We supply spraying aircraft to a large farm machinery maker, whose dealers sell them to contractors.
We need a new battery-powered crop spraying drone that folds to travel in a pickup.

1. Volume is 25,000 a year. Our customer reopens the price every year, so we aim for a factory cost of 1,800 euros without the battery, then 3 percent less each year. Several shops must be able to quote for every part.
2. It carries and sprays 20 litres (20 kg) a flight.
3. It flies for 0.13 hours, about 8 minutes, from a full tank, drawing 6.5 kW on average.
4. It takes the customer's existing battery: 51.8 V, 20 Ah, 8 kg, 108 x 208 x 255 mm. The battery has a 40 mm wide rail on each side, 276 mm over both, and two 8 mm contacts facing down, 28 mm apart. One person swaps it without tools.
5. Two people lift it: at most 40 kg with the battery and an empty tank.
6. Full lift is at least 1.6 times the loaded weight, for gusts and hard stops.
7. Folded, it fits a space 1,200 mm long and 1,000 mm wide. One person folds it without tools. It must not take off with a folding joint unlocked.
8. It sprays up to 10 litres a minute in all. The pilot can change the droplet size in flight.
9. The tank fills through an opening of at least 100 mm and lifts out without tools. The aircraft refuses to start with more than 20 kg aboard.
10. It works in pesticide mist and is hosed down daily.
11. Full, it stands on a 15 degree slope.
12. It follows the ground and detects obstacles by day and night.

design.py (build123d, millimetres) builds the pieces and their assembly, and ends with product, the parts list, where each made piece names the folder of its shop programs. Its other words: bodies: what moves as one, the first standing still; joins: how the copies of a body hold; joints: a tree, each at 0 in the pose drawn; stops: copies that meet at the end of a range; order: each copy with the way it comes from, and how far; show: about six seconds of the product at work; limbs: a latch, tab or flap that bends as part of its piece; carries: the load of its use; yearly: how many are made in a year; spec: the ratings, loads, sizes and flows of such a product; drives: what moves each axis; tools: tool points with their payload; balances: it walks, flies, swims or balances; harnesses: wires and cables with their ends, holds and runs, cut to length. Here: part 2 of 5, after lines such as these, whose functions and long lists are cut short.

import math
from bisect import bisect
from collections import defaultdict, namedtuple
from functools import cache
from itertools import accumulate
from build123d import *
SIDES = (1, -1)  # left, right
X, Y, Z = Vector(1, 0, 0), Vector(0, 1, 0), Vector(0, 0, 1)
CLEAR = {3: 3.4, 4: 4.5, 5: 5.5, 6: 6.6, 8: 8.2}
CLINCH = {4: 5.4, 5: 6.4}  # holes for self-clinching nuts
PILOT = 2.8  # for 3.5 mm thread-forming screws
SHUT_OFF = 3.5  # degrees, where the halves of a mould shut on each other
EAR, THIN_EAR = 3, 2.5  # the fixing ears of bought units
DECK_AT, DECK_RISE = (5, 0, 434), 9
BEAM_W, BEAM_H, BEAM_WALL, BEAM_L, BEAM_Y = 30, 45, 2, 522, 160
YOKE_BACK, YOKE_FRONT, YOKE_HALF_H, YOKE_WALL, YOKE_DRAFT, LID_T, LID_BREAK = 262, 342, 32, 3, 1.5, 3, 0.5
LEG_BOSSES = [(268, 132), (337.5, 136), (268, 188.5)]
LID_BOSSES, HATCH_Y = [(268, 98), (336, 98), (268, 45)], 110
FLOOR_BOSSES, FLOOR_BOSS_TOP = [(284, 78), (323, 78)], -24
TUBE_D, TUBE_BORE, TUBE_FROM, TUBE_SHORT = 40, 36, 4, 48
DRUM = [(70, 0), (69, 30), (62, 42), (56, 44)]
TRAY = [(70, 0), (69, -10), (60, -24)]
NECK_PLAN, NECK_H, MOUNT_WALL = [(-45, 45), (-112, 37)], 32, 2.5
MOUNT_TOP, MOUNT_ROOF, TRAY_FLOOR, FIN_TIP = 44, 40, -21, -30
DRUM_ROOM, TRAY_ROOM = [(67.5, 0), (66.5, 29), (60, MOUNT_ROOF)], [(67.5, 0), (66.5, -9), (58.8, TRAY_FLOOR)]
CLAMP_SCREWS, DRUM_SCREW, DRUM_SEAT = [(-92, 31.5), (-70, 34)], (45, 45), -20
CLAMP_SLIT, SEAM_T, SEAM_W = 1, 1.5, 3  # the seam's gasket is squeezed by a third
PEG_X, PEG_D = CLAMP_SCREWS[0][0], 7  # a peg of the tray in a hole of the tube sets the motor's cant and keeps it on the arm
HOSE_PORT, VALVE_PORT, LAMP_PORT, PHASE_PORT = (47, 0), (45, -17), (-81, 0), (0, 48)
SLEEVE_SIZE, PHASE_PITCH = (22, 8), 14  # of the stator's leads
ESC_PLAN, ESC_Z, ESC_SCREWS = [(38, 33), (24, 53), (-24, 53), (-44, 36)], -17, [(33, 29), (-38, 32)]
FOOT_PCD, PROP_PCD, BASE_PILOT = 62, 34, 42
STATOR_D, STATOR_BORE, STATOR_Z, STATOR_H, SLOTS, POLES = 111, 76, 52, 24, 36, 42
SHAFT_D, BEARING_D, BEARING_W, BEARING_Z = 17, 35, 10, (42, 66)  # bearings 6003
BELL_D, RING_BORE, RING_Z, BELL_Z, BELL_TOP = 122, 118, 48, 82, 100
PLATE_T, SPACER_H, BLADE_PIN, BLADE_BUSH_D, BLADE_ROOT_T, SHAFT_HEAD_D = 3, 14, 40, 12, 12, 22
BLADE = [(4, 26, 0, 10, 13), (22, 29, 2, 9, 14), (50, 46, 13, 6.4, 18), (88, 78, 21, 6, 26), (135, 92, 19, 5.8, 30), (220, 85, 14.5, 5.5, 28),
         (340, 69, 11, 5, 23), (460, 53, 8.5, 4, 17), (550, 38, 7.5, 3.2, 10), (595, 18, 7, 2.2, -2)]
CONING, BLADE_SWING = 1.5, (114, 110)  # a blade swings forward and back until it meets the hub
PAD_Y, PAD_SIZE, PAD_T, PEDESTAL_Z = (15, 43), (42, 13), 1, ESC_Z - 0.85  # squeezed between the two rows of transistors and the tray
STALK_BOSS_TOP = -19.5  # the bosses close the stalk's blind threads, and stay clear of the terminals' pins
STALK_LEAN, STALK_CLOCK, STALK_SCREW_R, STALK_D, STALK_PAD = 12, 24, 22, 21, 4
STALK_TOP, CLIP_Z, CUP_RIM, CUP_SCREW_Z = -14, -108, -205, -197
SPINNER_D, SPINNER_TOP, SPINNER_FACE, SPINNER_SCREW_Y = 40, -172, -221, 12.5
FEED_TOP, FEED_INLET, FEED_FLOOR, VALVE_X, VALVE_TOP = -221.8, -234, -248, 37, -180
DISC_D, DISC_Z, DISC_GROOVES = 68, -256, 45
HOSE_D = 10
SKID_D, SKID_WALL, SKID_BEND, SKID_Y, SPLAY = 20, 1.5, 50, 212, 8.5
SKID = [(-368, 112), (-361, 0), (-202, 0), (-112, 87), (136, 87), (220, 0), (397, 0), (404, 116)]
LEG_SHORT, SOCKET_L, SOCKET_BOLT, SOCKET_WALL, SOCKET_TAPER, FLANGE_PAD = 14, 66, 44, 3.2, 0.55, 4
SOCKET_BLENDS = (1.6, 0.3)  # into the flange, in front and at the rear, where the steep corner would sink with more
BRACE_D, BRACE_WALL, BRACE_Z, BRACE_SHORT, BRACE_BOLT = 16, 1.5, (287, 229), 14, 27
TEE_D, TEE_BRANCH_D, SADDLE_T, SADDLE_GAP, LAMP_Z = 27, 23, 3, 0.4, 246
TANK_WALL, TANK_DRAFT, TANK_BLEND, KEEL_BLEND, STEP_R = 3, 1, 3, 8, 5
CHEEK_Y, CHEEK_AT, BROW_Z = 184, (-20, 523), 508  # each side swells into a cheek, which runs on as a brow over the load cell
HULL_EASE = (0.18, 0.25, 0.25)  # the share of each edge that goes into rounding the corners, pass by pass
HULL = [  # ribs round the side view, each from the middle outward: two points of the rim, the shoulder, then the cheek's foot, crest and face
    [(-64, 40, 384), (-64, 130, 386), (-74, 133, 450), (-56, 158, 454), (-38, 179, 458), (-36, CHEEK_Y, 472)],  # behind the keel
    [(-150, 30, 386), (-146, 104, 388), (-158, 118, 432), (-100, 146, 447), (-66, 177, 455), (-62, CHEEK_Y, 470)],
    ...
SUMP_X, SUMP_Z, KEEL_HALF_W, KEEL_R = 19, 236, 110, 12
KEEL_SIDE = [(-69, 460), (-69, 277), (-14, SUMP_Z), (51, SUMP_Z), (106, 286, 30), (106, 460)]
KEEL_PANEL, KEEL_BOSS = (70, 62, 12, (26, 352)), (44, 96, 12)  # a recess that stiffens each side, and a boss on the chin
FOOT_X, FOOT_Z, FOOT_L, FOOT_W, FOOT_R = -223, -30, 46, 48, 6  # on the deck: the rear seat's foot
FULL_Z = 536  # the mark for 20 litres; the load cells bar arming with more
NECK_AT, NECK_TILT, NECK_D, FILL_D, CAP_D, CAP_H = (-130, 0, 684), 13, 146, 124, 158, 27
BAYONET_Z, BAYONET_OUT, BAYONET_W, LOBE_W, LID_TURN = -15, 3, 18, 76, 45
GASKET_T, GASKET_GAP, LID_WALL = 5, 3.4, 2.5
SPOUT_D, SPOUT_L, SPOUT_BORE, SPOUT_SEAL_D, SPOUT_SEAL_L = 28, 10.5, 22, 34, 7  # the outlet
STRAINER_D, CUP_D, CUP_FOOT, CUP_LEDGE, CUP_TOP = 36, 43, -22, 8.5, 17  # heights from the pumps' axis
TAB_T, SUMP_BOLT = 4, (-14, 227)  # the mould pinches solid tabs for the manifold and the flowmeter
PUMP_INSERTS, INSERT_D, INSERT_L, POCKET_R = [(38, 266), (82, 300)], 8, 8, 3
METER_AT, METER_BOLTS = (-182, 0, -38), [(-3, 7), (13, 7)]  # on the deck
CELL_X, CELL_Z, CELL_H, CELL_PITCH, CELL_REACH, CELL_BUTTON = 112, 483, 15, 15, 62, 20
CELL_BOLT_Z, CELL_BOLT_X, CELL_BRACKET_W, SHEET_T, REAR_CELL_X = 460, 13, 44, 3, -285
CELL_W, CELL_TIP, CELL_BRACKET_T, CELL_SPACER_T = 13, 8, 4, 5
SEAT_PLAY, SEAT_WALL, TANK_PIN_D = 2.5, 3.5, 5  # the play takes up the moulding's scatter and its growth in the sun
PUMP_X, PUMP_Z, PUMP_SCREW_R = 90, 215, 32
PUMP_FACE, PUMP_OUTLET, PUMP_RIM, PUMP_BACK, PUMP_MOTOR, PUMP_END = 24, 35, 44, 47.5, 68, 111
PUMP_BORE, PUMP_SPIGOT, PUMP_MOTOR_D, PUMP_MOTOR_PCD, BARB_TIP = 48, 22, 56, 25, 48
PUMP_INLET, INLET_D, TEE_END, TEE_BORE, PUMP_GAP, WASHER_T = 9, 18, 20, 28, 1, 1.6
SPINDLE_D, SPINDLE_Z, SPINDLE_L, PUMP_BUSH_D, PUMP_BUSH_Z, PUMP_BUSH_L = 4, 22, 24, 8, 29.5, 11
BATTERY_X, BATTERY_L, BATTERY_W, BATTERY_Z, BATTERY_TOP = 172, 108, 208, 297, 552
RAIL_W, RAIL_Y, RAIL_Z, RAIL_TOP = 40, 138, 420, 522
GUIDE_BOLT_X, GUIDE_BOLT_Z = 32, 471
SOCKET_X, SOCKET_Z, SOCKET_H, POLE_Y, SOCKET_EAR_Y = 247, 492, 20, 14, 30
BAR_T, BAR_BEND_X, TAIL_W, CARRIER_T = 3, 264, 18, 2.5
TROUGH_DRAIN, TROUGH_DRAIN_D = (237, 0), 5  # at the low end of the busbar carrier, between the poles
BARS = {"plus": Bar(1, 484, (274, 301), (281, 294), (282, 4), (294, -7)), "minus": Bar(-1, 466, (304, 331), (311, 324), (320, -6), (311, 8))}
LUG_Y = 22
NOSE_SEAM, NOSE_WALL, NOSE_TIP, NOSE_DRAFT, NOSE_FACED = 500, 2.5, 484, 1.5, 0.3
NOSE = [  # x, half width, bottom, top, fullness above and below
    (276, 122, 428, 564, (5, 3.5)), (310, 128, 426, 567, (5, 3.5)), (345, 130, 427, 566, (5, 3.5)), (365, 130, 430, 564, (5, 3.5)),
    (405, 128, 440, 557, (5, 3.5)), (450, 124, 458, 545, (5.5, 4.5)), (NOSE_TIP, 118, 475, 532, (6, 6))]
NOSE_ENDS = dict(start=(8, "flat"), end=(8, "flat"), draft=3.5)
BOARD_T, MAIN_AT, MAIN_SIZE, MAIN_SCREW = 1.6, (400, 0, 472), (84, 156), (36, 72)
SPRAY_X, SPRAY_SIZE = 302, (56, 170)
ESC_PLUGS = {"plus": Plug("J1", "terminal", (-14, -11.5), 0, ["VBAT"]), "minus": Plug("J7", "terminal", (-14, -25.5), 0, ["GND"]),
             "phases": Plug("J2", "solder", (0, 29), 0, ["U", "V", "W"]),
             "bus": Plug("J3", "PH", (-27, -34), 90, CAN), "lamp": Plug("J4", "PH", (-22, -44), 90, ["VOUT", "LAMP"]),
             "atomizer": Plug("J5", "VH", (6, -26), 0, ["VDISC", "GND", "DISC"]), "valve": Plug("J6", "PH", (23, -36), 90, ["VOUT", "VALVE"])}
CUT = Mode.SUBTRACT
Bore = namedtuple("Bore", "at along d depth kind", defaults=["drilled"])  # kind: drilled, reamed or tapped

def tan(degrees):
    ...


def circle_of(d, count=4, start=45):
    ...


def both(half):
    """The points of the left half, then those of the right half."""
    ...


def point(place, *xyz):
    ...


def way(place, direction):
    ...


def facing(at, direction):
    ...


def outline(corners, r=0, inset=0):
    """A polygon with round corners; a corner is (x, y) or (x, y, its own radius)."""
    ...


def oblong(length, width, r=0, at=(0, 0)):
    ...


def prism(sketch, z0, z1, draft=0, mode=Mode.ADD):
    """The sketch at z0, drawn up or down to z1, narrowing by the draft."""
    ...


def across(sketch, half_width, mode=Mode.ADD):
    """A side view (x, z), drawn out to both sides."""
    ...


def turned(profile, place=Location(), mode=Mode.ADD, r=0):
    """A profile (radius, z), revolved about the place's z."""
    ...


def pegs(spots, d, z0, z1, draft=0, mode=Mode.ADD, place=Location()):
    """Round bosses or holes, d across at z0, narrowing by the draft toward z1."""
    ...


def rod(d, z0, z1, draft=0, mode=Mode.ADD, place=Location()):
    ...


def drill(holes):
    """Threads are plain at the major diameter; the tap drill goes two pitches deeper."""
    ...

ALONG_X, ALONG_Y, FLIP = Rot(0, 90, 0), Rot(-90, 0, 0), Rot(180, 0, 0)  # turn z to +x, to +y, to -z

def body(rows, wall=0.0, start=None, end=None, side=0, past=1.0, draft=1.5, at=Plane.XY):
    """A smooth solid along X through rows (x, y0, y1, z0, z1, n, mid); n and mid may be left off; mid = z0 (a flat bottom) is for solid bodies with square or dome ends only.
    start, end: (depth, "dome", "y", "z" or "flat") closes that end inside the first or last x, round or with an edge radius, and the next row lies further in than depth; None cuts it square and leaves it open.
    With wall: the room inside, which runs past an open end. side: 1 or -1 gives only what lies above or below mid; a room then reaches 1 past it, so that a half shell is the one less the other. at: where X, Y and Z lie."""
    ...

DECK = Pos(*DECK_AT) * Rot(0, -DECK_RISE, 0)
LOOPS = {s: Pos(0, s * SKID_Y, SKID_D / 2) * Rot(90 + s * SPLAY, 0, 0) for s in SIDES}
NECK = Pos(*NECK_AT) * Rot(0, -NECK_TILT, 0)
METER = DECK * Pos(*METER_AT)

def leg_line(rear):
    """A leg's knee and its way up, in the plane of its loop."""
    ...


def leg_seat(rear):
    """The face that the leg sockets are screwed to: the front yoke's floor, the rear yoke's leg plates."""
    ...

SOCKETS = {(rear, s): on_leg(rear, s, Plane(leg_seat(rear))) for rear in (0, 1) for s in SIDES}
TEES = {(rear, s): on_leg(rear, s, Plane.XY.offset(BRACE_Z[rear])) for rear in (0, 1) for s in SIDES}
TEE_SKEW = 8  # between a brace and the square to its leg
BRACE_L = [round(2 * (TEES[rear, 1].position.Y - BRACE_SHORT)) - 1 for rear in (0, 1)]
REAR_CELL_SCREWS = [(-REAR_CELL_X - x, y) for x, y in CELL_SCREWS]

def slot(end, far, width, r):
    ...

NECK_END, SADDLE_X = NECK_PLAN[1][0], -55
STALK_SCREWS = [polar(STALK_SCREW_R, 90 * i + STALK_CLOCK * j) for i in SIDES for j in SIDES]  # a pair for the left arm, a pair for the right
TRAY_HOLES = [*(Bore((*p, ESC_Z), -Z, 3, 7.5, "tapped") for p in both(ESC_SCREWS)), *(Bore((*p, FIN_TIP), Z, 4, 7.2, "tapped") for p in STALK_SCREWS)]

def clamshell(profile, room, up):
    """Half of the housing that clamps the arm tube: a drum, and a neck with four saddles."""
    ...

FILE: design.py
def make_phase_seal():
    """Closes the mount's port round the stator's leads."""
    with BuildPart() as seal:
        prism(oblong(*(v + 6.2 for v in SLEEVE_SIZE), 6), 0, MOUNT_TOP - MOUNT_ROOF)
        prism(oblong(*(v - 0.4 for v in SLEEVE_SIZE), 3), 0, MOUNT_TOP - MOUNT_ROOF, mode=CUT)
    return seal.part


def make_seam_gasket():
    """Closed-cell EPDM between mount and tray; its ends lie on the tube."""
    with BuildPart() as gasket:
        for inset, mode in ((0, Mode.ADD), (SEAM_W, CUT)):
            prism(outline(both([(-40, NECK_PLAN[0][1]), NECK_PLAN[1]]), 8, inset), 0, SEAM_T, mode=mode)
            rod(2 * (DRUM[0][0] - inset), 0, SEAM_T, mode=mode)
        prism(oblong(20, TUBE_D, 0, (NECK_END, 0)), 0, SEAM_T, mode=CUT)
    return gasket.part


def clamp_slit():
    """The halves meet only on two pads at the outer screws, so that the others squeeze the tube."""
    with BuildPart() as slit:
        prism(oblong(260, 200), -CLAMP_SLIT, 1)
        for s in SIDES:
            prism(Pos(DRUM_SCREW[0], s * DRUM_SCREW[1]) * Rot(0, 0, s * 45) * oblong(14, 20, 0, (-5, 0)), -CLAMP_SLIT, 1, mode=CUT)
    return slit.part


def make_controller_tray(machined=True):
    """The lower half of the clamp, and the speed controller's heat sink."""
    bottom = TRAY[-1][1]
    with BuildPart() as tray:
        add(clamshell(TRAY, TRAY_ROOM, -1))
        for y, length in ((32, 76), (39, 66), (46, 54), (53, 34)):
            for s in SIDES:
                prism(oblong(length, 2.8, 1.2, (0, s * y)), bottom, FIN_TIP, 4)
        pegs(both([DRUM_SCREW]), 12.4, -0.5, DRUM_SEAT, 3)
        pegs(both([DRUM_SCREW]), 11, DRUM_SEAT, FIN_TIP, -4, CUT)
        pegs([*STALK_SCREWS, *both(ESC_SCREWS)], 9, bottom, FIN_TIP, 3)
        rod(22, bottom, FIN_TIP, 3)
        pegs(both(ESC_SCREWS), 7.5, TRAY_FLOOR, ESC_Z, 3)
        for y in PAD_Y:
            prism(oblong(*(v + 1 for v in PAD_SIZE), 2, (0, y)), TRAY_FLOOR, PEDESTAL_Z, 5)
        pegs(STALK_SCREWS, 8, TRAY_FLOOR, STALK_BOSS_TOP, 5)
        pegs([(PEG_X, 0)], PEG_D, -TUBE_D / 2 - 1, -TUBE_BORE / 2, 1)
        add(clamp_slit(), mode=CUT)
        pegs([(0, 0), HOSE_PORT], 14, TRAY_FLOOR, FIN_TIP, -3, CUT)
        pegs([VALVE_PORT], 8, TRAY_FLOOR, FIN_TIP, -3, CUT)
        pegs(both(CLAMP_SCREWS), CLEAR[5], 0, -NECK_H, -0.7, CUT)
        pegs(both([DRUM_SCREW]), CLEAR[5], 0, DRUM_SEAT, -1, CUT)
        if machined:
            drill(TRAY_HOLES)
    return tray.part


STATOR_TOP = STATOR_Z + STATOR_H
BASE_HOLES = [Bore((*p, MOUNT_TOP), Z, 5, 11, "tapped") for p in circle_of(FOOT_PCD)]
BASE_FOOT = BEARING_Z[0] - 1
SEAT_R = (BEARING_D - 0.02) / 2  # 35 N7
# Turned faces (radius, z), each from its free end
BASE_RIM = [(STATOR_BORE / 2 - 0.53, STATOR_TOP), (STATOR_BORE / 2 - 0.03, STATOR_TOP - 0.5), (STATOR_BORE / 2 - 0.03, STATOR_Z), (42, STATOR_Z)]
BASE_EDGE = [(40, MOUNT_TOP), (40, STATOR_Z + 0.5), (42, STATOR_Z + 0.5)]
BASE_SEATS = [[(SEAT_R + 0.5, end), (SEAT_R, end + 0.5 * inward), (SEAT_R, floor), (15, floor)]
              for end, floor, inward in ((STATOR_TOP, BEARING_Z[1], -1), (BASE_FOOT, BEARING_Z[0] + BEARING_W, 1))]


def turn_off(profile):
    turned([*profile, (profile[-1][0], profile[0][1])], mode=CUT)


def make_stator_base(machined=True):
    with BuildPart() as base:
        turned([(17, BASE_FOOT), (20.9, BASE_FOOT), (BASE_PILOT / 2, MOUNT_TOP), (40.6, MOUNT_TOP), (40.3, STATOR_Z + 0.5), (39, STATOR_Z + 0.5), (38.5, STATOR_TOP),
                (36, STATOR_TOP), (35, MOUNT_TOP + 3, 1.5), (21.6, MOUNT_TOP + 3, 1.5), (20.6, STATOR_TOP), (17, STATOR_TOP),
                (16.7, BEARING_Z[1] + 0.5), (15.9, BEARING_Z[1] + 0.5), (15.5, BEARING_Z[0] + BEARING_W - 0.5), (16.7, BEARING_Z[0] + BEARING_W - 0.5)])
        for k in range(8):
            prism(Rot(0, 0, 45 * k) * oblong(18, 3.2, 0, (28.5, 0)), MOUNT_TOP + 2, STATOR_TOP - 6, 1.5)
        pegs(circle_of(FOOT_PCD), 12.5, MOUNT_TOP + 2, MOUNT_TOP + 16, 1.5)
        pegs(circle_of(FOOT_PCD), 3.8, MOUNT_TOP, MOUNT_TOP + 11, 2.5, CUT)
        if machined:
            for profile in (BASE_RIM, BASE_EDGE, *BASE_SEATS):
                turn_off(profile)
            drill(BASE_HOLES)
    return base.part


BELL_HOLES = [Bore((*p, BELL_TOP), -Z, 5, 13, "tapped") for p in circle_of(PROP_PCD)]
BELL_SPIGOT = [(RING_BORE / 2 - 0.53, BELL_Z - 4), (RING_BORE / 2 - 0.03, BELL_Z - 3.5), (RING_BORE / 2 - 0.03, BELL_Z), (62, BELL_Z)]


def make_bell(machined=True):
    """Its ribs work as a fan and draw air up through the stator."""
    with BuildPart() as bell:
        turned([(7.6, STATOR_TOP), (11, STATOR_TOP), (12.2, STATOR_TOP + 2), (13, BELL_TOP - 4, 1), (20.5, BELL_TOP - 4, 1), (22, 86, 3), (55, 86, 2), (56.5, 83), (56.9, BELL_Z - 4),
                (59.3, BELL_Z - 4), (59.5, BELL_Z - 0.5), (BELL_D / 2, BELL_Z - 0.5), (60.8, 85, 1), (57, 89, 3), (25, 89, 1.5), (23.5, BELL_TOP, 1), (8.1, BELL_TOP)])
        pegs(circle_of(PROP_PCD), 12, BELL_TOP - 2, BELL_TOP - 11, 2)
        pegs(circle_of(PROP_PCD), 3.8, BELL_TOP, BELL_TOP - 11, 2.5, CUT)
        for k in range(12):
            prism(Rot(0, 0, 30 * k) * oblong(34, 2.4, 0, (40.5, 0)), 87, BELL_Z, 3)
        pegs(circle_of(92, 12, 15), 13, 86, 89, -4, CUT)
        if machined:
            turn_off(BELL_SPIGOT)
            rod(SHAFT_D, STATOR_TOP, BELL_TOP, mode=CUT)
            drill(BELL_HOLES)
    return bell.part


SHAFT_END, SHAFT_PRESS = BEARING_Z[0] + 0.3, 0.04  # it ends short of the bearing's face, so that the retainer clamps both inner rings and their spacer
JOURNAL_R = (SHAFT_D + 0.01) / 2  # 17 m5
SHAFT = [(SHAFT_D / 2 - 0.6, SHAFT_END), (JOURNAL_R, SHAFT_END + 1.5), (JOURNAL_R, STATOR_TOP), ((SHAFT_D + SHAFT_PRESS) / 2, STATOR_TOP + 1),
         ((SHAFT_D + SHAFT_PRESS) / 2, BELL_TOP), (SHAFT_HEAD_D / 2 - 0.1, BELL_TOP)]  # ground, up to the head's rim
SHAFT_TOP, SHAFT_EDGE_R = BELL_TOP + 6, 0.5
SHAFT_THREAD = Bore((0, 0, SHAFT_END), Z, 6, 14, "tapped")


def make_motor_shaft():
    with BuildPart() as shaft:
        turned([(0, SHAFT_END), *SHAFT, (SHAFT[-1][0], SHAFT_TOP, SHAFT_EDGE_R), (0, SHAFT_TOP)])
        drill([SHAFT_THREAD])
    return shaft.part


def make_ring(d, bore, height):
    with BuildPart() as ring:
        with BuildSketch():
            Circle(d / 2)
            if bore:
                Circle(bore / 2, mode=CUT)
        extrude(amount=height)
    return ring.part


def make_shaft_retainer():
    return make_ring(22, CLEAR[6], SHEET_T)


def make_blade_plate():
    with BuildPart() as plate:
        prism(outline(both([(BLADE_PIN + 15, 14, 12), (0, 25, 30), (-BLADE_PIN - 15, 14, 12)])), 0, PLATE_T)
        rod(SHAFT_HEAD_D, 0, PLATE_T, mode=CUT)
        pegs(circle_of(PROP_PCD), CLEAR[5], 0, PLATE_T, mode=CUT)
        pegs([(s * BLADE_PIN, 0) for s in SIDES], CLEAR[8], 0, PLATE_T, mode=CUT)
    return plate.part


def make_hub_spacer():
    with BuildPart() as spacer:
        prism(oblong(35, 35, 5.5), 0, SPACER_H, 1.5)
        rod(SHAFT_HEAD_D + 0.2, SPACER_H, 0, -2, CUT)
        pegs(circle_of(PROP_PCD), CLEAR[5], SPACER_H, 0, -2, CUT)
    return spacer.part


def blade_point(station, hand, u, face=0):
    """A point at the share u of the chord, on the upper face (1), the lower face (-1) or the camber line (0)."""
    x, chord, pitch, thick, lead = station
    y, foil = lead - u * chord, min(x / 90, 1)
    shape = (1 - foil) * 2 * math.sqrt(u * (1 - u)) + foil * 2.6 * math.sqrt(u) * (1 - u) if face else 0
    camber = 0.14 * foil * chord * max(u * (1 - u), 0)
    return Vector(x, hand * y, y * tan(pitch) + camber + max(x - 22, 0) * tan(CONING) + face * (0.6 + (thick / 2 - 0.6) * shape))


@cache
def aerofoil(hand):
    """hand 1 turns anticlockwise, seen from above. Both edges end in a land, where the mould parts."""
    with BuildPart() as foil:
        sections = []
        for station in BLADE:
            upper, lower = ([blade_point(station, hand, u, face) for u in (0, 0.06, 0.18, 0.36, 0.58, 0.8, 1)] for face in (1, -1))
            curves = [Edge.make_spline(side, parameters=[0, 0.09, 0.21, 0.38, 0.59, 0.8, 1]) for side in (upper, lower)]
            sections.append(Face(Wire([curves[0], Edge.make_line(upper[-1], lower[-1]), curves[1], Edge.make_line(lower[0], upper[0])])))
        loft(sections)
    return foil.part


def blade_flutes(hand):
    """They core out the shank from below."""
    with BuildPart() as flutes:
        for x, y, fan in ((12.6, -7.5, -8), (15.2, 0, -2), (12.6, 7.5, 4)):
            prism(Pos(x, hand * y) * Rot(0, 0, hand * fan) * outline(both([(0, 2.2), (66, 3.8)]), 1.5), -20, 10, 1)
        add(Pos(0, 0, -3.5) * aerofoil(hand), mode=Mode.INTERSECT)
    return flutes.part


def make_blade(hand):
    with BuildPart() as blade:
        add(aerofoil(hand))
        turned([(0, -BLADE_ROOT_T / 2), (15.8, -BLADE_ROOT_T / 2), (16, 0), (15.8, BLADE_ROOT_T / 2), (0, BLADE_ROOT_T / 2)])
        add(blade_flutes(hand), mode=CUT)
        for s in SIDES:
            rod(BLADE_BUSH_D + 0.15, 0, s * BLADE_ROOT_T / 2, -0.6, CUT)
            turned([(9.5, s * BLADE_ROOT_T / 2), (9.7, s * 2.3), (12.3, s * 2.3), (12.5, s * BLADE_ROOT_T / 2)], mode=CUT)
    return blade.part


def make_board(sketch, screws, d):
    with BuildPart() as board:
        prism(sketch, 0, BOARD_T)
        pegs(screws, d, 0, BOARD_T, mode=CUT)
    return board.part


MAIN_SCREWS = both([(s * MAIN_SCREW[0], MAIN_SCREW[1]) for s in SIDES])
SPRAY_SCREWS = [(x - SPRAY_X, y) for x, y in both(FLOOR_BOSSES)]


def make_speed_controller(wire_holes=True):
    with BuildSketch() as plan:
        add(outline(both(ESC_PLAN), 3))
        Circle(5, mode=CUT)
        if wire_holes:
            with Locations(ESC_PLUGS["phases"].at), GridLocations(PHASE_PITCH, 0, 3, 1):
                Circle(2.2, mode=CUT)
    return make_board(plan.sketch, both(ESC_SCREWS), 3.2)


def make_distribution_board():
    return make_board(oblong(*MAIN_SIZE, 4), MAIN_SCREWS, 3.8)


def make_spray_board():
    return make_board(oblong(*SPRAY_SIZE, 4), SPRAY_SCREWS, 4.3)


def make_thermal_pad():
    with BuildPart() as pad:
        prism(oblong(*PAD_SIZE, 2), 0, PAD_T)
    return pad.part


# ---- Atomizer

def socket_flat(d):
    """From a socket's axis to the flats under its bolt's head and nut."""
    return d / 2 + SOCKET_WALL + 0.3 + (SOCKET_L - SOCKET_BOLT + 2) * tan(0.8)


def flanged_socket(flange, seat, d, core, bolt, pad=FLANGE_PAD, blend=SOCKET_BLENDS[0]):
    """A socket for a tube of diameter d that hangs along -z from a slanted flange, which is sketched on the seat. core is the moulded bore at the tube's stop."""
    normal = way(seat, Z) * math.copysign(1, way(seat, Z).Z)
    with BuildPart() as socket:
        rod(d + 2 * SOCKET_WALL, -SOCKET_L, 12, -0.8)
        loft([seat * outline(flange, 8), Pos(0, 0, -pad / normal.Z) * seat * outline(flange, 8, 0.3)], ruled=True)
        fillet(socket.edges(Select.NEW).group_by(Axis(seat.position, normal), tol_digits=1)[0], blend)
        prism(Plane((0, 0, 0), bolt, Z) * oblong(d + 2 * SOCKET_WALL + 0.6, 9), -SOCKET_L, 12, -0.8)
        split(bisect_by=Plane(seat.position, z_dir=normal), keep=Keep.BOTTOM)
        rod(core, -LEG_SHORT, -SOCKET_L, -SOCKET_TAPER, CUT)
        rod(d - 3, -LEG_SHORT, 14, -8, CUT)
    return socket.part


STALK_SEAT = Rot(0, -STALK_LEAN, 0)
STALK_ROOT_HOLES = [*(Bore(point(STALK_SEAT, 0, s * STALK_SCREW_R, 0), way(STALK_SEAT, -Z), CLEAR[4], STALK_PAD + 2) for s in SIDES),
                    Bore((0, 16, -SOCKET_BOLT), -Y, CLEAR[4], 34)]
STALK_HOLES = [Bore((0, 12, -SOCKET_BOLT), -Y, CLEAR[4], 26), *(Bore((0, s * 24, CUP_SCREW_Z), -Y * s, CLEAR[3], 6) for s in SIDES)]


def make_stalk_root(machined=True):
    """Its bore has the stalk's taper, so that the cross bolt closes it on the stalk all along."""
    with BuildPart() as root:
        add(flanged_socket(both([(20, 12), (7, 30), (-7, 30), (-20, 12)]), STALK_SEAT, STALK_D, 2 * stalk_r(STALK_TOP) + 0.25, Y, STALK_PAD))
        if machined:
            drill(STALK_ROOT_HOLES)
    return root.part


def stalk_r(z):
    return (STALK_D - 0.2) / 2 + (STALK_TOP - z) * tan(SOCKET_TAPER)


STALK_BORE = [(SPINNER_D / 2 + 0.4, CUP_RIM), (SPINNER_D / 2, -165, 4), (stalk_r(-148) - 2.3, -149, 8), (stalk_r(STALK_TOP) - 2.5, STALK_TOP)]


def make_stalk(machined=True):
    r = SPINNER_D / 2
    with BuildPart() as stalk:
        turned([(stalk_r(STALK_TOP), STALK_TOP), (stalk_r(-148), -148, 6), (r + 2.3, -164, 6), (r + 2.7, CUP_RIM), *STALK_BORE])
        if machined:
            drill(STALK_HOLES)
    return stalk.part


def make_hose_clip():
    """Slides down the tapered stalk until it is tight."""
    with BuildPart() as clip:
        rod(2 * stalk_r(CLIP_Z) + 5, 0, 10, 1)
        pegs([(VALVE_X, 0)], HOSE_D + 5, 0, 10, 1)
        prism(oblong(VALVE_X, 3, 0, (VALVE_X / 2, 0)), 0, 10, 1)
        rod(2 * stalk_r(CLIP_Z) - 0.06, 0, 10, 0.5, CUT)
        pegs([(VALVE_X, 0)], HOSE_D + 0.3, 0, 10, 0.6, CUT)
    return clip.part


FEED_HOLES = [Bore((26, 0, FEED_INLET), -X, 10, 11, "tapped")]
SPINNER_SCREWS = both([(0, SPINNER_SCREW_Y)])


def feed_chamber():
    return Solid.make_cone(17.75, 17.3, FEED_TOP - FEED_FLOOR - 2.5, Plane((0, 0, FEED_TOP), X, -Z))


def make_feed_head(machined=True):
    """A ring chamber under the motor; the tube in its middle keeps the liquid from the shaft."""
    with BuildPart() as head:
        for z in (FEED_TOP, FEED_FLOOR):
            rod(SPINNER_D + 1, FEED_INLET, z, 1.5)
        rod(16, 16, 26, 1, place=Pos(0, 0, FEED_INLET) * ALONG_X)
        add(feed_chamber(), mode=CUT)
        rod(10.5, FEED_FLOOR, FEED_TOP, 0.6)
        pegs(SPINNER_SCREWS, 7.4, FEED_FLOOR, FEED_TOP, 0.6)
        rod(6, FEED_FLOOR, FEED_TOP, -0.6, CUT)
        pegs(SPINNER_SCREWS, 3.2, FEED_FLOOR, FEED_TOP, -0.5, CUT)
        pegs([(s * 10, 0) for s in SIDES], 6, FEED_FLOOR, FEED_FLOOR + 3, -1, CUT)
        rod(8.8, 26, 15, 1, CUT, Pos(0, 0, FEED_INLET) * ALONG_X)
        if machined:
            drill(FEED_HOLES)
    return head.part


FEED_GASKET_T = 1  # squeezed by a fifth


def make_feed_gasket():
    with BuildPart() as gasket:
        add(make_ring(SPINNER_D, 6.5, FEED_GASKET_T))
        pegs(SPINNER_SCREWS, CLEAR[3], 0, FEED_GASKET_T, mode=CUT)
    return gasket.part


def flatted(d, flat):
    with BuildSketch() as section_of_shaft:
        Circle(d / 2)
        with Locations((flat + d / 2, 0)):
            Rectangle(d, d, mode=CUT)
    return section_of_shaft.sketch


def make_spray_disc():
    """The grooves between its ribs lead the liquid to the teeth on the rim."""
    with BuildPart() as disc:
        rod(DISC_D - 3, 0, 2, 2)
        rod(11, 2, 5, 2)
        with BuildSketch():
            with PolarLocations(DISC_D / 2 - 8, DISC_GROOVES):
                Rectangle(16, 1.2)
        extrude(amount=3)
        prism(flatted(5.1, 2.05), 0, 5, mode=CUT)
    return disc.part


# ---- Landing gear

def on_loop(place, z):
    return point(LOOPS[1].inverse() * place, 0, 0, z)


SKID_PATH = [on_loop(SOCKETS[1, 1], -LEG_SHORT), *(Vector(*p) for p in SKID), on_loop(SOCKETS[0, 1], -LEG_SHORT)]
SKID_HOLES = [hole for rear in (0, 1) for square in [leg_line(rear)[1].cross(Z)] for hole in (
    Bore(on_loop(SOCKETS[rear, 1], -SOCKET_BOLT) + Z * 11, -Z, CLEAR[5], 24), Bore(on_loop(TEES[rear, 1], 0) + square * 11, -square, 5.2, 24))]


def make_landing_loop():
    with BuildPart() as loop:
        with BuildLine():
            FilletPolyline(*[(p.X, p.Y) for p in SKID_PATH], radius=SKID_BEND)
        with BuildSketch(Plane(SKID_PATH[0], Z, SKID_PATH[1] - SKID_PATH[0])):
            Circle(SKID_D / 2)
            Circle(SKID_D / 2 - SKID_WALL, mode=CUT)
        sweep()
        drill(SKID_HOLES)
    return loop.part


LEG_BORE = Bore((0, 0, -SOCKET_L), Z, SKID_D + 0.1, SOCKET_L - LEG_SHORT, "reamed")  # parallel, so that the leg bears along all of it


def socket_screws(rear, side):
    """Where a leg socket's screws enter its seat; z points down."""
    return [leg_seat(rear) * Pos(x, side * y) * (Location() if rear else FLIP) for x, y in LEG_BOSSES]


def socket_holes(rear, side):
    own = SOCKETS[rear, side].inverse()
    bolt, square = Vector(0, 0, -SOCKET_BOLT), way(own * LOOPS[side], Z)
    return [*(Bore((own * p).position, way(own * p, Z), CLEAR[5], FLANGE_PAD + 2) for p in socket_screws(rear, side)),
            Bore(bolt + square * 16, -square, CLEAR[5], 34)]


def make_leg_socket(rear, side, machined=True):
    flange = [(x, side * y) for x, y in ((262, 122), (343, 112), (344, 142), (310, 176), (262, 202))]
    own = SOCKETS[rear, side].inverse()
    with BuildPart() as socket:
        add(flanged_socket(flange, own * leg_seat(rear), SKID_D, SKID_D - 1.4, way(own * LOOPS[side], Z), blend=SOCKET_BLENDS[rear]))
        if machined:
            drill([LEG_BORE, *socket_holes(rear, side)])
            turned([(0, -LEG_SHORT), (LEG_BORE.d / 2, -LEG_SHORT), (0, 0.3 * LEG_BORE.d - LEG_SHORT)], mode=CUT)
    return socket.part


TEE_LEG = Rot(0, 0, -TEE_SKEW) * ALONG_Y  # in the tee, the brace lies along x and the bolts along z


TEE_BOLTS = [((0, 0), TEE_D / 2 + 0.5), ((BRACE_BOLT, 0), TEE_BRANCH_D / 2 + 0.5)]


def tee_room():
    with BuildPart() as room:
        rod(SKID_D, -90, 90, place=TEE_LEG)
        rod(BRACE_D + 0.05, 0, 90, place=ALONG_X)
    return room.part


def make_tee_shell(side):
    """One of two shells that are bolted round a leg and the end of a brace."""
    with BuildPart() as shell:
        rod(TEE_D, -21, 21, place=TEE_LEG)
        rod(TEE_BRANCH_D, 0, 39, place=ALONG_X)
        for spot, height in TEE_BOLTS:
            pegs([spot], 11, 0, side * height, 2)
        ends = [(x, s * 20 - x * tan(TEE_SKEW)) for x, s in ((-20, 1), (-20, -1), (38, -1), (38, 1))]
        prism(outline(ends), side * SADDLE_GAP, side * 15, 1.5, Mode.INTERSECT)
        add(tee_room(), mode=CUT)
        pegs([spot for spot, _ in TEE_BOLTS], CLEAR[4] - 0.3, 0, side * 15, -1, CUT)
    return shell.part


def brace_holes(rear):
    return [Bore((0, s * (TEES[rear, 1].position.Y - BRACE_BOLT), BRACE_D / 2), -Z, CLEAR[4], BRACE_D + 3) for s in SIDES]


def make_brace(rear):
    with BuildPart() as brace:
        with BuildSketch(Plane.XZ):
            Circle(BRACE_D / 2)
            Circle(BRACE_D / 2 - BRACE_WALL, mode=CUT)
        extrude(amount=BRACE_L[rear] / 2, both=True)
        drill(brace_holes(rear))
    return brace.part


def saddle_screws(d):
    return [(s * (d / 2 + 8), 0) for s in SIDES]


def saddle_arch(d, wall):
    with BuildSketch() as arch:
        with BuildLine():
            bow = CenterArc((0, d / 2 - 0.03), d / 2 + wall, 3, 174)
            spread = (bow @ 0).X + (bow @ 0).Y * tan(3)
            Polyline(bow @ 1, (-spread, 0), (spread, 0), bow @ 0)
        make_face()
    return arch.sketch


def make_saddle(d):
    """Draws a tube, which lies along y, against the flat back of a unit at z = 0."""
    with BuildPart() as saddle:
        across(saddle_arch(d, SADDLE_T), 10)
        prism(oblong(d + 30, 20), 0, SADDLE_T)
        prism(oblong(d + 27, 18, 4), SADDLE_GAP, d + 4, 1.5, Mode.INTERSECT)
        across(saddle_arch(d, 0), 10, CUT)
        pegs(saddle_screws(d), CLEAR[4], 0, SADDLE_T, mode=CUT)
    return saddle.part


# ---- Tank and pumps

TANK_INSERTS = [facing((x, s * KEEL_HALF_W, z), Y * s) for s in SIDES for x, z in PUMP_INSERTS]
TAB_BOLTS = [place * facing((x, -TAB_T / 2, z), Y) for place, spots in ((Location(), [SUMP_BOLT]), (METER, METER_BOLTS)) for x, z in spots]
TANK_HOLES = [Bore((SUMP_X, 0, SUMP_Z - SPOUT_L), Z, SPOUT_BORE, SPOUT_L), *(Bore(p.position, Y, CLEAR[4], TAB_T + 2) for p in TAB_BOLTS)]


def neck_lugs():
    """Four lobes of a flange, and two ribs that stop the lid when it is shut and where it lifts off."""
    r, out = NECK_D / 2 - 1, NECK_D / 2 + BAYONET_OUT
    with BuildPart() as lugs:
        turned([(r, BAYONET_Z + 3.4), (out, BAYONET_Z + 3), (out, BAYONET_Z + 0.2), (r, BAYONET_Z - 0.2)])
        for k in range(4):
            prism(Rot(0, 0, 90 * k) * oblong(100, 100, 0, (50 + LOBE_W / 2,) * 2), 0, -30, mode=CUT)
        for angle, s in zip((90, LID_TURN), SIDES):
            prism(Rot(0, 0, angle) * oblong(BAYONET_OUT + 1, 2.4, 0, (r + BAYONET_OUT / 2 - 0.6, -s * (BAYONET_W / 2 + 1.3))), BAYONET_Z + 1, BAYONET_Z - 5)
    return lugs.part


def eased(points, share):
    """A chain of points with its corners cut off."""
    return [a + (b - a) * t for a, b in zip(points, points[1:]) for t in (share, 1 - share)]


@cache
def hull(wall):
    """The tank above its keel: one smooth skin, lofted through the rounded ribs, or with a wall the room inside it."""
    middle = Vector(CHEEK_AT[0], CHEEK_Y, CHEEK_AT[1])
    ribs = [[*rib, *(tuple(middle + (Vector(rib[-1]) - middle) * share) for share in (0.5, 0.2))] for rib in HULL]
    rings = list(zip(*(map(Vector, both(rib[::-1])) for rib in ribs)))
    for share in HULL_EASE:
        ribs = zip(*(eased([*ring, ring[0]], share) for ring in rings))
        rings = list(zip(*(eased(rib, share) for rib in ribs)))
    rings = [[p + (ring[(k + 1) % len(ring)] - ring[k - 1]).cross(right[k] - left[k]).normalized() * wall for k, p in enumerate(ring)]
             for left, ring, right in zip(rings, rings[1:], rings[2:])]
    sections = [Wire([Edge.make_spline(list(rib), parameters=list(range(len(rib))))]) for rib in zip(*rings)]
    skin = Shell.make_loft([*sections, sections[0]]).face()
    return Solid(Shell([skin, *(Face(Wire([edge])) for edge in skin.edges() if edge.is_closed)]))


def loaf(side_view, half_width, r, wall, draft=0):
    """A side view (x, z), drawn out to both sides and rounded, less a wall."""
    with BuildPart() as block:
        extrude(Plane.XZ * outline(side_view, 1.4 * r, wall), half_width - wall, both=True, taper=draft)
        ends = block.edges().group_by(Axis.Y)
        fillet(ends[0] + ends[-1], r - wall)
    return block.part


def blend_step(body, out, wall):
    """Rounds both edges of the shallow step that the tank's skin has just been given; out points away from the tank."""
    hollow, *_, crest = body.edges(Select.LAST).group_by(Axis((0, 0, 0), out), tol_digits=1)
    fillet(hollow, STEP_R + wall)
    fillet(crest, STEP_R + TANK_WALL - wall)


@cache
def tank_body(wall):
    """The tank's outside, or with a wall its room: hull, keel, foot, neck and outlet. The pockets for the inserts are blind."""
    keel = loaf(KEEL_SIDE, KEEL_HALF_W, KEEL_R, wall, TANK_DRAFT)
    foot = DECK * loaf([(FOOT_X + s * FOOT_L / 2, FOOT_Z + z) for s, z in ((-1, 0), (1, 0), (1, 80), (-1, 80))], FOOT_W / 2, FOOT_R, wall)
    with BuildPart() as neck:
        turned([(0, -wall), (NECK_D / 2 - wall, -wall, 6 - wall), (NECK_D / 2 - wall, -90), (0, -90)], NECK)
    with BuildPart() as tank:
        add(hull(wall))
        add(keel)
        fillet(tank.edges(Select.NEW), KEEL_BLEND + wall)
        add([foot, neck.part])
        fillet(tank.edges(Select.NEW), TANK_BLEND + wall)
        length, height, r, at = KEEL_PANEL
        for s in SIDES:
            panel = Plane.XZ.offset(-s * (KEEL_HALF_W - wall)) * oblong(length + 0.8 * wall, height + 0.8 * wall, r + 0.4 * wall, at)
            extrude(panel, 6, dir=-Y * s, taper=45, mode=CUT)
            blend_step(tank, Y * s, wall)
        toe, knee = (Vector(x, 0, z) for x, z, *_ in KEEL_SIDE[3:5])
        chin = Plane((toe + knee) / 2, knee - toe, Y.cross(knee - toe)).offset(-wall - 1)
        extrude(chin * oblong(KEEL_BOSS[0] - 0.8 * wall, KEEL_BOSS[1] - 0.8 * wall, KEEL_BOSS[2] - 0.4 * wall), 5, dir=chin.z_dir, taper=45)
        blend_step(tank, chin.z_dir, wall)
        r, floor, tip = SPOUT_D / 2 - wall, SUMP_Z + wall, SUMP_Z - SPOUT_L + wall
        turned([(0, tip), (r, tip, max(1.5 - wall, 0)), (r, floor - 0.5, 2 + wall), (r + 10, floor + 0.6), (0, floor + 1)], Pos(SUMP_X, 0))
        r, deep = INSERT_D / 2 + wall, -INSERT_L - POCKET_R - wall
        for place in TANK_INSERTS:
            turned([(0, 1), (r + 4, 1), (r + 4, 0.1 - wall), (r, -0.1 - wall, 0.5 + wall / 2), (r, deep, POCKET_R + wall), (0, deep)], place, CUT)
        if not wall:
            add(NECK * neck_lugs())
            across(oblong(18, 36, 4, (SUMP_BOLT[0] - 1, SUMP_BOLT[1] + 11)), TAB_T / 2)
            add(METER * across(oblong(30, 23, 3, (5, 12.5)), TAB_T / 2, Mode.PRIVATE))
            back = min(p.X for p, _ in hull(0).find_intersection_points(Axis((0, 0, FULL_Z), X)))
            rod(3, -20, 20, place=Pos(back + 0.7, 0, FULL_Z) * ALONG_Y)
    return tank.part


def make_tank():
    outside, room = tank_body(0), tank_body(TANK_WALL)
    with BuildPart() as tank:
        add(outside)
        add(room, mode=CUT)
        rod(FILL_D, -TANK_WALL - 1, 1, mode=CUT, place=NECK)
        drill(TANK_HOLES)
    return tank.part


LID_TOP = GASKET_GAP + LID_WALL
LID_SKIRT = NECK_D / 2 + BAYONET_OUT + 0.6


def lid_windows():
    """The mould reaches the claws through them; they lie outside the gasket, and widen upward so that the steel shuts at an angle."""
    r, low = NECK_D / 2 + 1, BAYONET_Z - 2
    with BuildPart() as windows:
        turned([(r, low), (LID_SKIRT + 0.3, low), (LID_SKIRT + 0.6, LID_TOP), (r - (LID_TOP - BAYONET_Z) * tan(SHUT_OFF), LID_TOP), (r, BAYONET_Z)])
        for k in range(4):
            prism(Rot(0, 0, 90 * k) * oblong(100, 100, 0, (50 + BAYONET_W / 2,) * 2), low, LID_TOP, SHUT_OFF, CUT)
    return windows.part

def make_tank_lid():
    """A bayonet cap: four ramped claws turn in under the neck's lobes."""
    rim, plug, half = LID_TOP - CAP_H, FILL_D / 2, BAYONET_W / 2
    claw = outline([(y, z) for z, y in both([(BAYONET_Z, half - 6), (BAYONET_Z - 2, half), (BAYONET_Z - 4, half)])])
    with BuildPart() as lid:
        turned([(6, LID_TOP), (LID_SKIRT + 2.2, LID_TOP, 1.5), (LID_SKIRT + 2.6, rim), (LID_SKIRT + 0.3, rim), (LID_SKIRT, GASKET_GAP),
                (plug, GASKET_GAP), (plug - 0.8, -1), (plug - 1, -6), (plug - 2.4, -6), (plug - 2.6, GASKET_GAP), (6, GASKET_GAP)])
        pegs(circle_of(CAP_D, 12, 15), 3.2, rim, LID_TOP - 4, 1.5)
        for k in range(4):
            prism(Rot(0, 0, 90 * k) * oblong(7, 24, 2, (LID_SKIRT + 4, 0)), rim, rim + 3)
        prism(oblong(22, 14, 4, (LID_SKIRT + 12, 0)), rim, rim + 3)
        add(lid_windows(), mode=CUT)
        with BuildPart():
            for plane in (Plane.YZ, Plane.XZ):
                extrude(plane * claw, CAP_D, both=True)
            add(Pos(0, 0, rim) * make_ring(2 * LID_SKIRT + 2, NECK_D + 2, CAP_H), mode=Mode.INTERSECT)
    return lid.part


def make_lid_gasket():
    """Closed-cell EPDM, stretched on the lid's plug and squeezed by a third."""
    return make_ring(FILL_D + 14, FILL_D - 1.5, GASKET_T)


CELL_SPACER_HOLES = [Bore((*p, CELL_SPACER_T), -Z, CLEAR[m], CELL_SPACER_T + 2) for m, spots in ((4, REAR_CELL_SCREWS), (5, both(LID_BOSSES[-1:]))) for p in spots]


def make_cell_spacer(machined=True):
    """A bridge under the rear lid, which leads the rear cell's moment to two of the yoke's bosses and to its far wall."""
    x, y = LID_BOSSES[-1]
    with BuildPart() as spacer:
        prism(outline(both([(YOKE_FRONT, 14), (x + 22, 26), (x + 6, y + 7), (YOKE_BACK, y + 7)]), 4), 0, CELL_SPACER_T)
        if machined:
            drill(CELL_SPACER_HOLES)
    return spacer.part


SEAT_H = BROW_Z - CELL_Z - CELL_BUTTON
SEAT_HALF_W, SEAT_DEEP = CELL_W / 2 + SEAT_PLAY + SEAT_WALL, SEAT_H + CELL_BUTTON + 11
SEAT_HOLE = Bore((0, SEAT_HALF_W + 1, CELL_Z - BROW_Z - TANK_PIN_D / 2), -Y, TANK_PIN_D + 0.1, 2 * SEAT_HALF_W + 3)


def make_tank_seat(machined=True):
    """Hot-plate welded under the tank. It stands on a load cell's button, its flared walls stop the tank sideways and endways, and a pin under the cell holds it down."""
    half, end = SEAT_HALF_W - SEAT_WALL, CELL_TIP + SEAT_PLAY
    with BuildPart() as seat:
        prism(oblong(28, 30, 4), 0, -2.5)
        prism(slot(end + SEAT_WALL, -12, 2 * SEAT_HALF_W, 4), 0, -SEAT_DEEP, 0.6)
        prism(slot(end, -20, 2 * half, 1), -SEAT_H, -SEAT_DEEP, -0.6, CUT)
        prism(slot(end, -20, 2 * half, 1), 5 - SEAT_DEEP, -SEAT_DEEP, -22, CUT)
        if machined:
            drill([SEAT_HOLE])
    return seat.part


SUMP_REACH = SUMP_X - PUMP_X
MANIFOLD_HOLES = [Bore((SUMP_REACH, 0, CUP_FOOT), Z, STRAINER_D, 13, "tapped"), Bore((28, 0, 0), -X, 20, 11, "tapped"),
                  Bore((SUMP_BOLT[0] - PUMP_X, TAB_T / 2, SUMP_BOLT[1] - PUMP_Z), Y, CLEAR[4], EAR + 2)]


def manifold_bore():
    return Solid.make_cone(9.2, 8.3, 28 - SUMP_REACH, Plane((0, 0, 28), z_dir=-Z))


def make_sump_manifold(machined=True):
    """The cup that takes the tank's outlet from above and the strainer from below, its ear, the pipe forward and the tee that feeds both pumps, with a drain port in front."""
    with BuildPart() as manifold:
        for z in (CUP_TOP, CUP_FOOT):
            pegs([(SUMP_REACH, 0)], CUP_D, 0, z, 0.6)
        rod(TEE_BORE + 7, -TEE_END, TEE_END, place=ALONG_Y)
        rod(25, SUMP_REACH, 28, place=ALONG_X)
        fillet(manifold.edges(Select.NEW), 2)
        prism(oblong(22, EAR + 0.15, 1, (SUMP_BOLT[0] - PUMP_X + 3, (TAB_T + EAR) / 2)), 0, CUP_TOP + 2, 0.55)
        pegs([(SUMP_REACH, 0)], 33.9, CUP_FOOT, CUP_LEDGE, 0.6, CUT)
        pegs([(SUMP_REACH, 0)], SPOUT_BORE, CUP_LEDGE, CUP_TOP, mode=CUT)
        pegs([(SUMP_REACH, 0)], SPOUT_SEAL_D, CUP_TOP, CUP_TOP - SPOUT_SEAL_L, 0.6, CUT)
        add(ALONG_X * manifold_bore(), mode=CUT)
        for s in SIDES:
            rod(TEE_BORE, s * TEE_END, 0, 0.5, CUT, ALONG_Y)
        if machined:
            drill(MANIFOLD_HOLES)
    return manifold.part


PUMP_SCREWS = circle_of(2 * PUMP_SCREW_R)
PUMP_SEAL_D = 53  # O-ring 51.5 x 1.5


def make_pump_housing():
    outlet = Pos(0, 0, PUMP_OUTLET) * ALONG_X
    with BuildPart() as housing:
        rod(PUMP_SPIGOT, PUMP_FACE, PUMP_INLET, 0.5)
        turned([(0, PUMP_OUTLET), (PUMP_BORE / 2 + 3.5, PUMP_OUTLET), (PUMP_BORE / 2 + 3.1, PUMP_FACE, 3), (0, PUMP_FACE)])
        rod(PUMP_BORE + 10, PUMP_OUTLET, PUMP_RIM, 1)
        pegs(PUMP_SCREWS, 10, PUMP_OUTLET, PUMP_RIM, 1)
        turned([(0, 20), (5.5, 20), (5.5, 33), (4.1, 33), (4.1, 42), (4.6, 42), (3.9, BARB_TIP), (0, BARB_TIP)], outlet)  # barb for hose 10 x 6.5
        turned([(0, PUMP_RIM), (PUMP_BORE / 2, PUMP_RIM), (PUMP_BORE / 2 - 0.3, PUMP_FACE + 3, 1.5), (0, PUMP_FACE + 3)], mode=CUT)
        rod(INLET_D, PUMP_FACE + 3, PUMP_INLET, 0.6, CUT)
        rod(7.4, PUMP_INLET, PUMP_BUSH_Z - 1.5, 0.6)  # a spider in the inlet holds the spindle's front end
        for k in range(3):
            prism(Rot(0, 0, 120 * k) * oblong(7, 2, 0, (6, 0)), PUMP_INLET, PUMP_FACE, 0.6)
        rod(SPINDLE_D + 0.1, SPINDLE_Z - 0.5, PUMP_BUSH_Z, mode=CUT)
        rod(3.4, SPINDLE_Z, PUMP_INLET, 0.6, CUT)
        rod(6.2, BARB_TIP, 20, 0.5, CUT, outlet)
        turned([(PUMP_SEAL_D / 2 + dr, PUMP_RIM - dz) for dr, dz in ((-1, 0), (-1, 1.15), (1, 1.15), (1, 0))], mode=CUT)
        pegs(PUMP_SCREWS, 3.8, PUMP_OUTLET, PUMP_RIM, -0.6, CUT)
    return housing.part


def make_pump_wall():
    """Parts the wet side from the drive; it holds the back end of the impeller's spindle."""
    with BuildPart() as wall:
        rod(PUMP_BORE + 9.6, PUMP_BACK, PUMP_RIM, 1)
        pegs(PUMP_SCREWS, 9.6, PUMP_BACK, PUMP_RIM, 1)
        rod(9, PUMP_RIM, PUMP_BUSH_Z + PUMP_BUSH_L + 1, 1)
        rod(SPINDLE_D - 0.04, SPINDLE_Z, SPINDLE_Z + SPINDLE_L, mode=CUT)
        pegs(PUMP_SCREWS, 3.8, PUMP_RIM, PUMP_BACK, mode=CUT)
    return wall.part


MAGNET_D, MAGNET_BORE, MAGNET_T = 36, 16, 4  # coupling rings
IMPELLER_BACK, IMPELLER_CAP = PUMP_RIM - PUMP_GAP, (39, 13, 1)
MAGNET_FLOOR = IMPELLER_BACK - IMPELLER_CAP[2] - MAGNET_T


def make_impeller():
    """Moulded round the carbon bush that it runs on; a welded cap shuts its magnet off from the liquid."""
    web, (cap_d, cap_bore, cap_t) = MAGNET_FLOOR - 2, IMPELLER_CAP
    with BuildPart() as impeller:
        rod(42, web, IMPELLER_BACK, 1)
        rod(13, web, web - 4.5, 14)
        for k in range(6):
            prism(Rot(0, 0, 60 * k) * oblong(11.5, 2, 0, (15, 0)), web, PUMP_FACE + 4, 1)
        turned([(MAGNET_BORE / 2 - 0.1, MAGNET_FLOOR), (MAGNET_D / 2 + 0.1, MAGNET_FLOOR), (MAGNET_D / 2 + 0.2, IMPELLER_BACK), (MAGNET_BORE / 2 - 0.2, IMPELLER_BACK)], mode=CUT)
        add(Pos(0, 0, IMPELLER_BACK - cap_t) * make_ring(cap_d + 0.2, cap_bore - 0.2, cap_t), mode=CUT)
        rod(10.4, PUMP_BUSH_Z + PUMP_BUSH_L - 0.5, IMPELLER_BACK, mode=CUT)
        rod(PUMP_BUSH_D, PUMP_BUSH_Z, IMPELLER_BACK, mode=CUT)
    return impeller.part


def make_impeller_bush():
    return make_ring(PUMP_BUSH_D, SPINDLE_D + 0.05, PUMP_BUSH_L)


def make_impeller_cap():
    return make_ring(*IMPELLER_CAP)


def lantern_drain():
    """The notch that drains the lantern and lets a key reach the set screw."""
    return prism(oblong(10, 6, 0, (-27, 0)), PUMP_BACK, PUMP_BACK + 15, 3, Mode.PRIVATE)


def make_pump_lantern():
    """Carries the motor and covers the driving magnet."""
    with BuildPart() as lantern:
        rod(PUMP_BORE + 9.6, PUMP_BACK, PUMP_MOTOR, 1)
        pegs(PUMP_SCREWS, 9, PUMP_BACK, PUMP_BACK + 13, 1)
        turned([(0, PUMP_BACK), (PUMP_BORE / 2 + 2, PUMP_BACK), (PUMP_BORE / 2 + 1.7, PUMP_MOTOR - 3, 1.5), (0, PUMP_MOTOR - 3)], mode=CUT)
        rod(12, PUMP_MOTOR - 3, PUMP_MOTOR, mode=CUT)
        pegs(circle_of(PUMP_MOTOR_PCD), CLEAR[3], PUMP_MOTOR - 3, PUMP_MOTOR, mode=CUT)
        pegs(PUMP_SCREWS, PILOT + 0.1, PUMP_BACK + 13, PUMP_BACK, 0.55, CUT)
        add(lantern_drain(), mode=CUT)
    return lantern.part


CARRIER_FACE = PUMP_BACK + PUMP_GAP + MAGNET_T
CARRIER = [(7.5, 63), (8, 62.5), (8, CARRIER_FACE + 3), (MAGNET_D / 2, CARRIER_FACE + 3), (MAGNET_D / 2, CARRIER_FACE)]
CARRIER_SCREW = Bore((-8, 0, 59), X, 3, 7, "tapped")


def make_magnet_carrier():
    with BuildPart() as carrier:
        turned([(2.5, CARRIER[0][1]), *CARRIER, (2.5, CARRIER_FACE)])
        drill([CARRIER_SCREW])
    return carrier.part


PUMP_FOOT_SCREWS = circle_of(40, 3, 90)


def make_pump_bracket():
    """Its wide holes let the pump find its place in the manifold before the screws are tightened."""
    ears = [(x - PUMP_X, z - PUMP_Z) for x, z in PUMP_INSERTS]
    with BuildPart() as bracket:
        prism(outline([(-20, -36, 14), (20, -36, 14), (38, -4, 14), (28, 28, 20), (6, 52, 30), (ears[1][0] + 7, ears[1][1] + 9, 6), (ears[1][0] - 10, ears[1][1] + 7, 6),
                       (-20, 44, 10), (ears[0][0] - 3, ears[0][1] + 11, 6), (ears[0][0] - 12, ears[0][1] - 2, 6), (-38, 10, 30), (-36, -12, 14)]), 0, SHEET_T)
        pegs(ears, 6, 0, SHEET_T, mode=CUT)
        pegs(PUMP_FOOT_SCREWS, 7.5, 0, SHEET_T, mode=CUT)
    return bracket.part


CELL_DROP, CELL_SHELF = CELL_Z - CELL_BOLT_Z + 9, BEAM_W / 2 + 10
CELL_BRACKET_HOLES = [Bore((s * CELL_PITCH / 2, -BEAM_W / 2, 0), -Z, CLINCH[4], CELL_BRACKET_T + 2) for s in SIDES]


def make_cell_bracket():
    """An angle: its leg lies on the beam's outer face at y = 0, its shelf reaches in over the beam."""
    t = CELL_BRACKET_T
    with BuildPart() as bracket:
        angle = outline([(-CELL_SHELF, 0), (t, 0, 2 * t + 1), (t, -CELL_DROP), (0, -CELL_DROP), (0, -t, t + 1), (-CELL_SHELF, -t)])
        extrude(Plane.YZ * angle, CELL_BRACKET_W / 2, both=True)
        drill([*CELL_BRACKET_HOLES, *(Bore((s * CELL_BOLT_X, 0, CELL_BOLT_Z - CELL_Z), Y, CLEAR[5], t) for s in SIDES)])
    return bracket.part


# ---- Battery bay and busbars

TONGUE_ROOT, TONGUE_TOP, TONGUE_W, HOOK, HOOK_OPEN = 488, 556, 20, 2.5, 5.5
FLARE_Z, FLARE = 495, 32  # the horns that gather the rail


def make_battery_guide():
    """A flared channel for the battery's rail; y is the height, z points at the battery. The tongue's square hooks hold the rail down until a thumb presses its tip outward."""
    half, low, high, deep = RAIL_W / 2 + 0.2, RAIL_Z - 3.4, 540, BEAM_Y - BEAM_W / 2 - BATTERY_W / 2 - 3
    rail, spread, hook = BEAM_Y - BEAM_W / 2 - RAIL_Y, (high - FLARE_Z) * tan(FLARE), RAIL_TOP + 0.4

    def funnel(x, floor, knee, times):
        side = [(x, floor), (x, knee), (x + times * spread, knee + times * (high - FLARE_Z))]
        return outline([*side, *((-x, y) for x, y in reversed(side))])

    with BuildPart() as guide:
        prism(funnel(half + 3.7, low, FLARE_Z, 1), 0, deep, 0.6)
        with BuildPart(mode=CUT) as channel:
            prism(funnel(half + 0.35, RAIL_Z - 0.28, FLARE_Z + 1, 2), deep, 3, 0.55)
            fillet(channel.edges().group_by(Axis.Z)[0], 1.5)
        extrude(Plane.YZ * outline([(high + 1, 16), (high + 1, deep + 1), (FLARE_Z, deep + 1)]), 60, both=True, mode=CUT)
        prism(oblong(2 * GUIDE_BOLT_X + 15, 26, 6, (0, GUIDE_BOLT_Z - 3)), 0, 3)
        prism(oblong(TONGUE_W, 40, 4, (0, TONGUE_TOP - 20)), 0, 3)
        for s in SIDES:
            prism(oblong(2, 60, 0, (s * (TONGUE_W / 2 + 1), TONGUE_ROOT + 30)), 0, 3, mode=CUT)
        for s in SIDES:  # the two hooks, and ribs that centre the battery over its socket
            loft([Pos(s * 5, hook + 8.5, 3) * oblong(3.4, 17), Pos(s * 5, hook + 0.8, rail + HOOK) * oblong(3, 1.4)], ruled=True)
            loft([Pos(0, 0, 3) * oblong(2.8, 110, 0, (s * 15.5, RAIL_Z + 54)), Pos(0, 0, rail - 0.5) * oblong(2.4, 98, 0, (s * 15.5, RAIL_Z + 48.2))], ruled=True)
        pegs([(s * GUIDE_BOLT_X, GUIDE_BOLT_Z) for s in SIDES], CLEAR[5], 0, 3, mode=CUT)
    return guide.part


def bar_place(bar):
    """A busbar's origin is where the top faces of its level tail and its head meet; the head lies parallel to the deck."""
    return Pos(BAR_BEND_X, 0, bar.tail_z) * Rot(0, -DECK_RISE, 0)


def bar_shift(bar):
    return (DECK.inverse() * bar_place(bar)).position


def bar_screws(bar):
    return [(x - bar_shift(bar).X, y) for x, y in [*((x, s * LUG_Y) for x in bar.lugs for s in SIDES), bar.tap]]


def bar_blank(bar):
    """The flat busbar: a tail to the socket, and a head for four arm leads and the boards' feed."""
    x0, x1 = (x - bar_shift(bar).X for x in bar.head)
    tail, y = SOCKET_X - BAR_BEND_X, bar.side * POLE_Y
    y0, y1 = y - TAIL_W / 2, y + TAIL_W / 2
    with BuildSketch() as blank:
        add(outline([(tail - 8, y0), (x0, y0), (x0, -30), (x1, -30), (x1, 30), (x0, 30), (x0, y1), (tail - 8, y1)], 2))
        with Locations((tail, y)):
            Circle(CLEAR[6] / 2, mode=CUT)
        with Locations((bar.post[0] - bar_shift(bar).X, bar.post[1])):
            Circle(2, mode=CUT)
    return blank.sketch


def bar_holes(bar):
    return [Bore((*p, 0), -Z, CLINCH[5], BAR_T + 2) for p in bar_screws(bar)]


def make_busbar(bar):
    half_bend = BAR_T * tan(DECK_RISE / 2)
    with BuildPart() as flat:
        prism(bar_blank(bar), 0, -BAR_T)
    with BuildPart() as busbar:
        add(flat.part.split(Plane.YZ.offset(half_bend)))
        revolve(busbar.faces().sort_by(Axis.X)[0], Axis((half_bend, 0, BAR_T), Y), DECK_RISE)
        add(Rot(0, DECK_RISE, 0) * flat.part.split(Plane.YZ.offset(-half_bend), Keep.BOTTOM))
        drill(bar_holes(bar))
    return busbar.part


SOCKET_SEAT = DECK.inverse() * Pos(SOCKET_X, 0, SOCKET_Z)
BAR_CARRIER_HOLES = [Bore(point(SOCKET_SEAT, 0, s * SOCKET_EAR_Y, 0), way(SOCKET_SEAT, -Z), PILOT, 7) for s in SIDES]
SOCKET_BOSSES = both([(SOCKET_SEAT.position.X - 0.8, SOCKET_EAR_Y)])


def carrier_cores():
    with BuildPart() as cores:
        pegs(SOCKET_BOSSES, 5, FLOOR_BOSS_TOP, SOCKET_SEAT.position.Z - 5.5, 0.6)
        pegs([BARS["plus"].post], 4.6, FLOOR_BOSS_TOP, bar_shift(BARS["plus"]).Z - BAR_T - 13, 0.6)
    return cores.part


def make_busbar_carrier(machined=True):
    """An insulating trough that carries both busbars. The socket's flange closes its top, and the notch seal its front."""
    floor, back, sill = FLOOR_BOSS_TOP, 230, 35.3
    with BuildPart() as carrier:
        prism(outline(both([(YOKE_BACK + 0.7, 34.5), (back, 34.5, 3)])), floor, 30, 0.6)
        with BuildPart(mode=CUT) as trough:
            prism(oblong(50, 64, 2, (back + 27.5, 0)), 30, floor + CARRIER_T, 0.5)
            fillet(trough.edges().group_by(Axis.Z)[0], 1.2)
        pegs(SOCKET_BOSSES, 8.8, floor + 1, 30, 0.6)
        split(bisect_by=Plane(SOCKET_SEAT), keep=Keep.BOTTOM)
        x, y = FLOOR_BOSSES[0]
        prism(outline(both([(332, sill), (x + 12, sill), (x + 6, y + 7), (x - 7, y + 7), (x - 10, sill), (back + 26, sill)]), 3), floor, floor + CARRIER_T)
        for bar in BARS.values():
            top = bar_shift(bar).Z - BAR_T
            pegs([bar.post], 8.4, floor + 1, top, 0.6)
            pegs([bar.post], PILOT, top, top - 10.5, 0.55, CUT)
        add(carrier_cores(), mode=CUT)
        pegs(both(FLOOR_BOSSES[:1]), CLEAR[4], floor, floor + 3, mode=CUT)
        pegs([TROUGH_DRAIN], TROUGH_DRAIN_D, floor, floor + CARRIER_T, -1, CUT)
        if machined:
            drill(BAR_CARRIER_HOLES)
    return carrier.part


# ---- Nose

@cache
def nose_body(wall, side):
    """The upper (1) or lower (-1) half, or with a wall the room in it."""
    half = body([(x, -w, w, low, high, n, NOSE_SEAM - side) for x, w, low, high, n in NOSE], wall, side=side, **NOSE_ENDS)
    for x, inward in ((NOSE[0][0], 1), (NOSE_TIP, -1)):
        half = half.split(Plane((x + inward * (wall + NOSE_FACED), 0, NOSE_SEAM), z_dir=(inward, 0, -side * tan(NOSE_DRAFT))))
    return half if wall else half.split(Plane((0, 0, NOSE_SEAM), z_dir=Z * side))


GAP_TOP, GAP_LOW = YOKE_HALF_H + LID_T + 0.3, -YOKE_HALF_H - FLANGE_PAD - 0.5  # on the deck
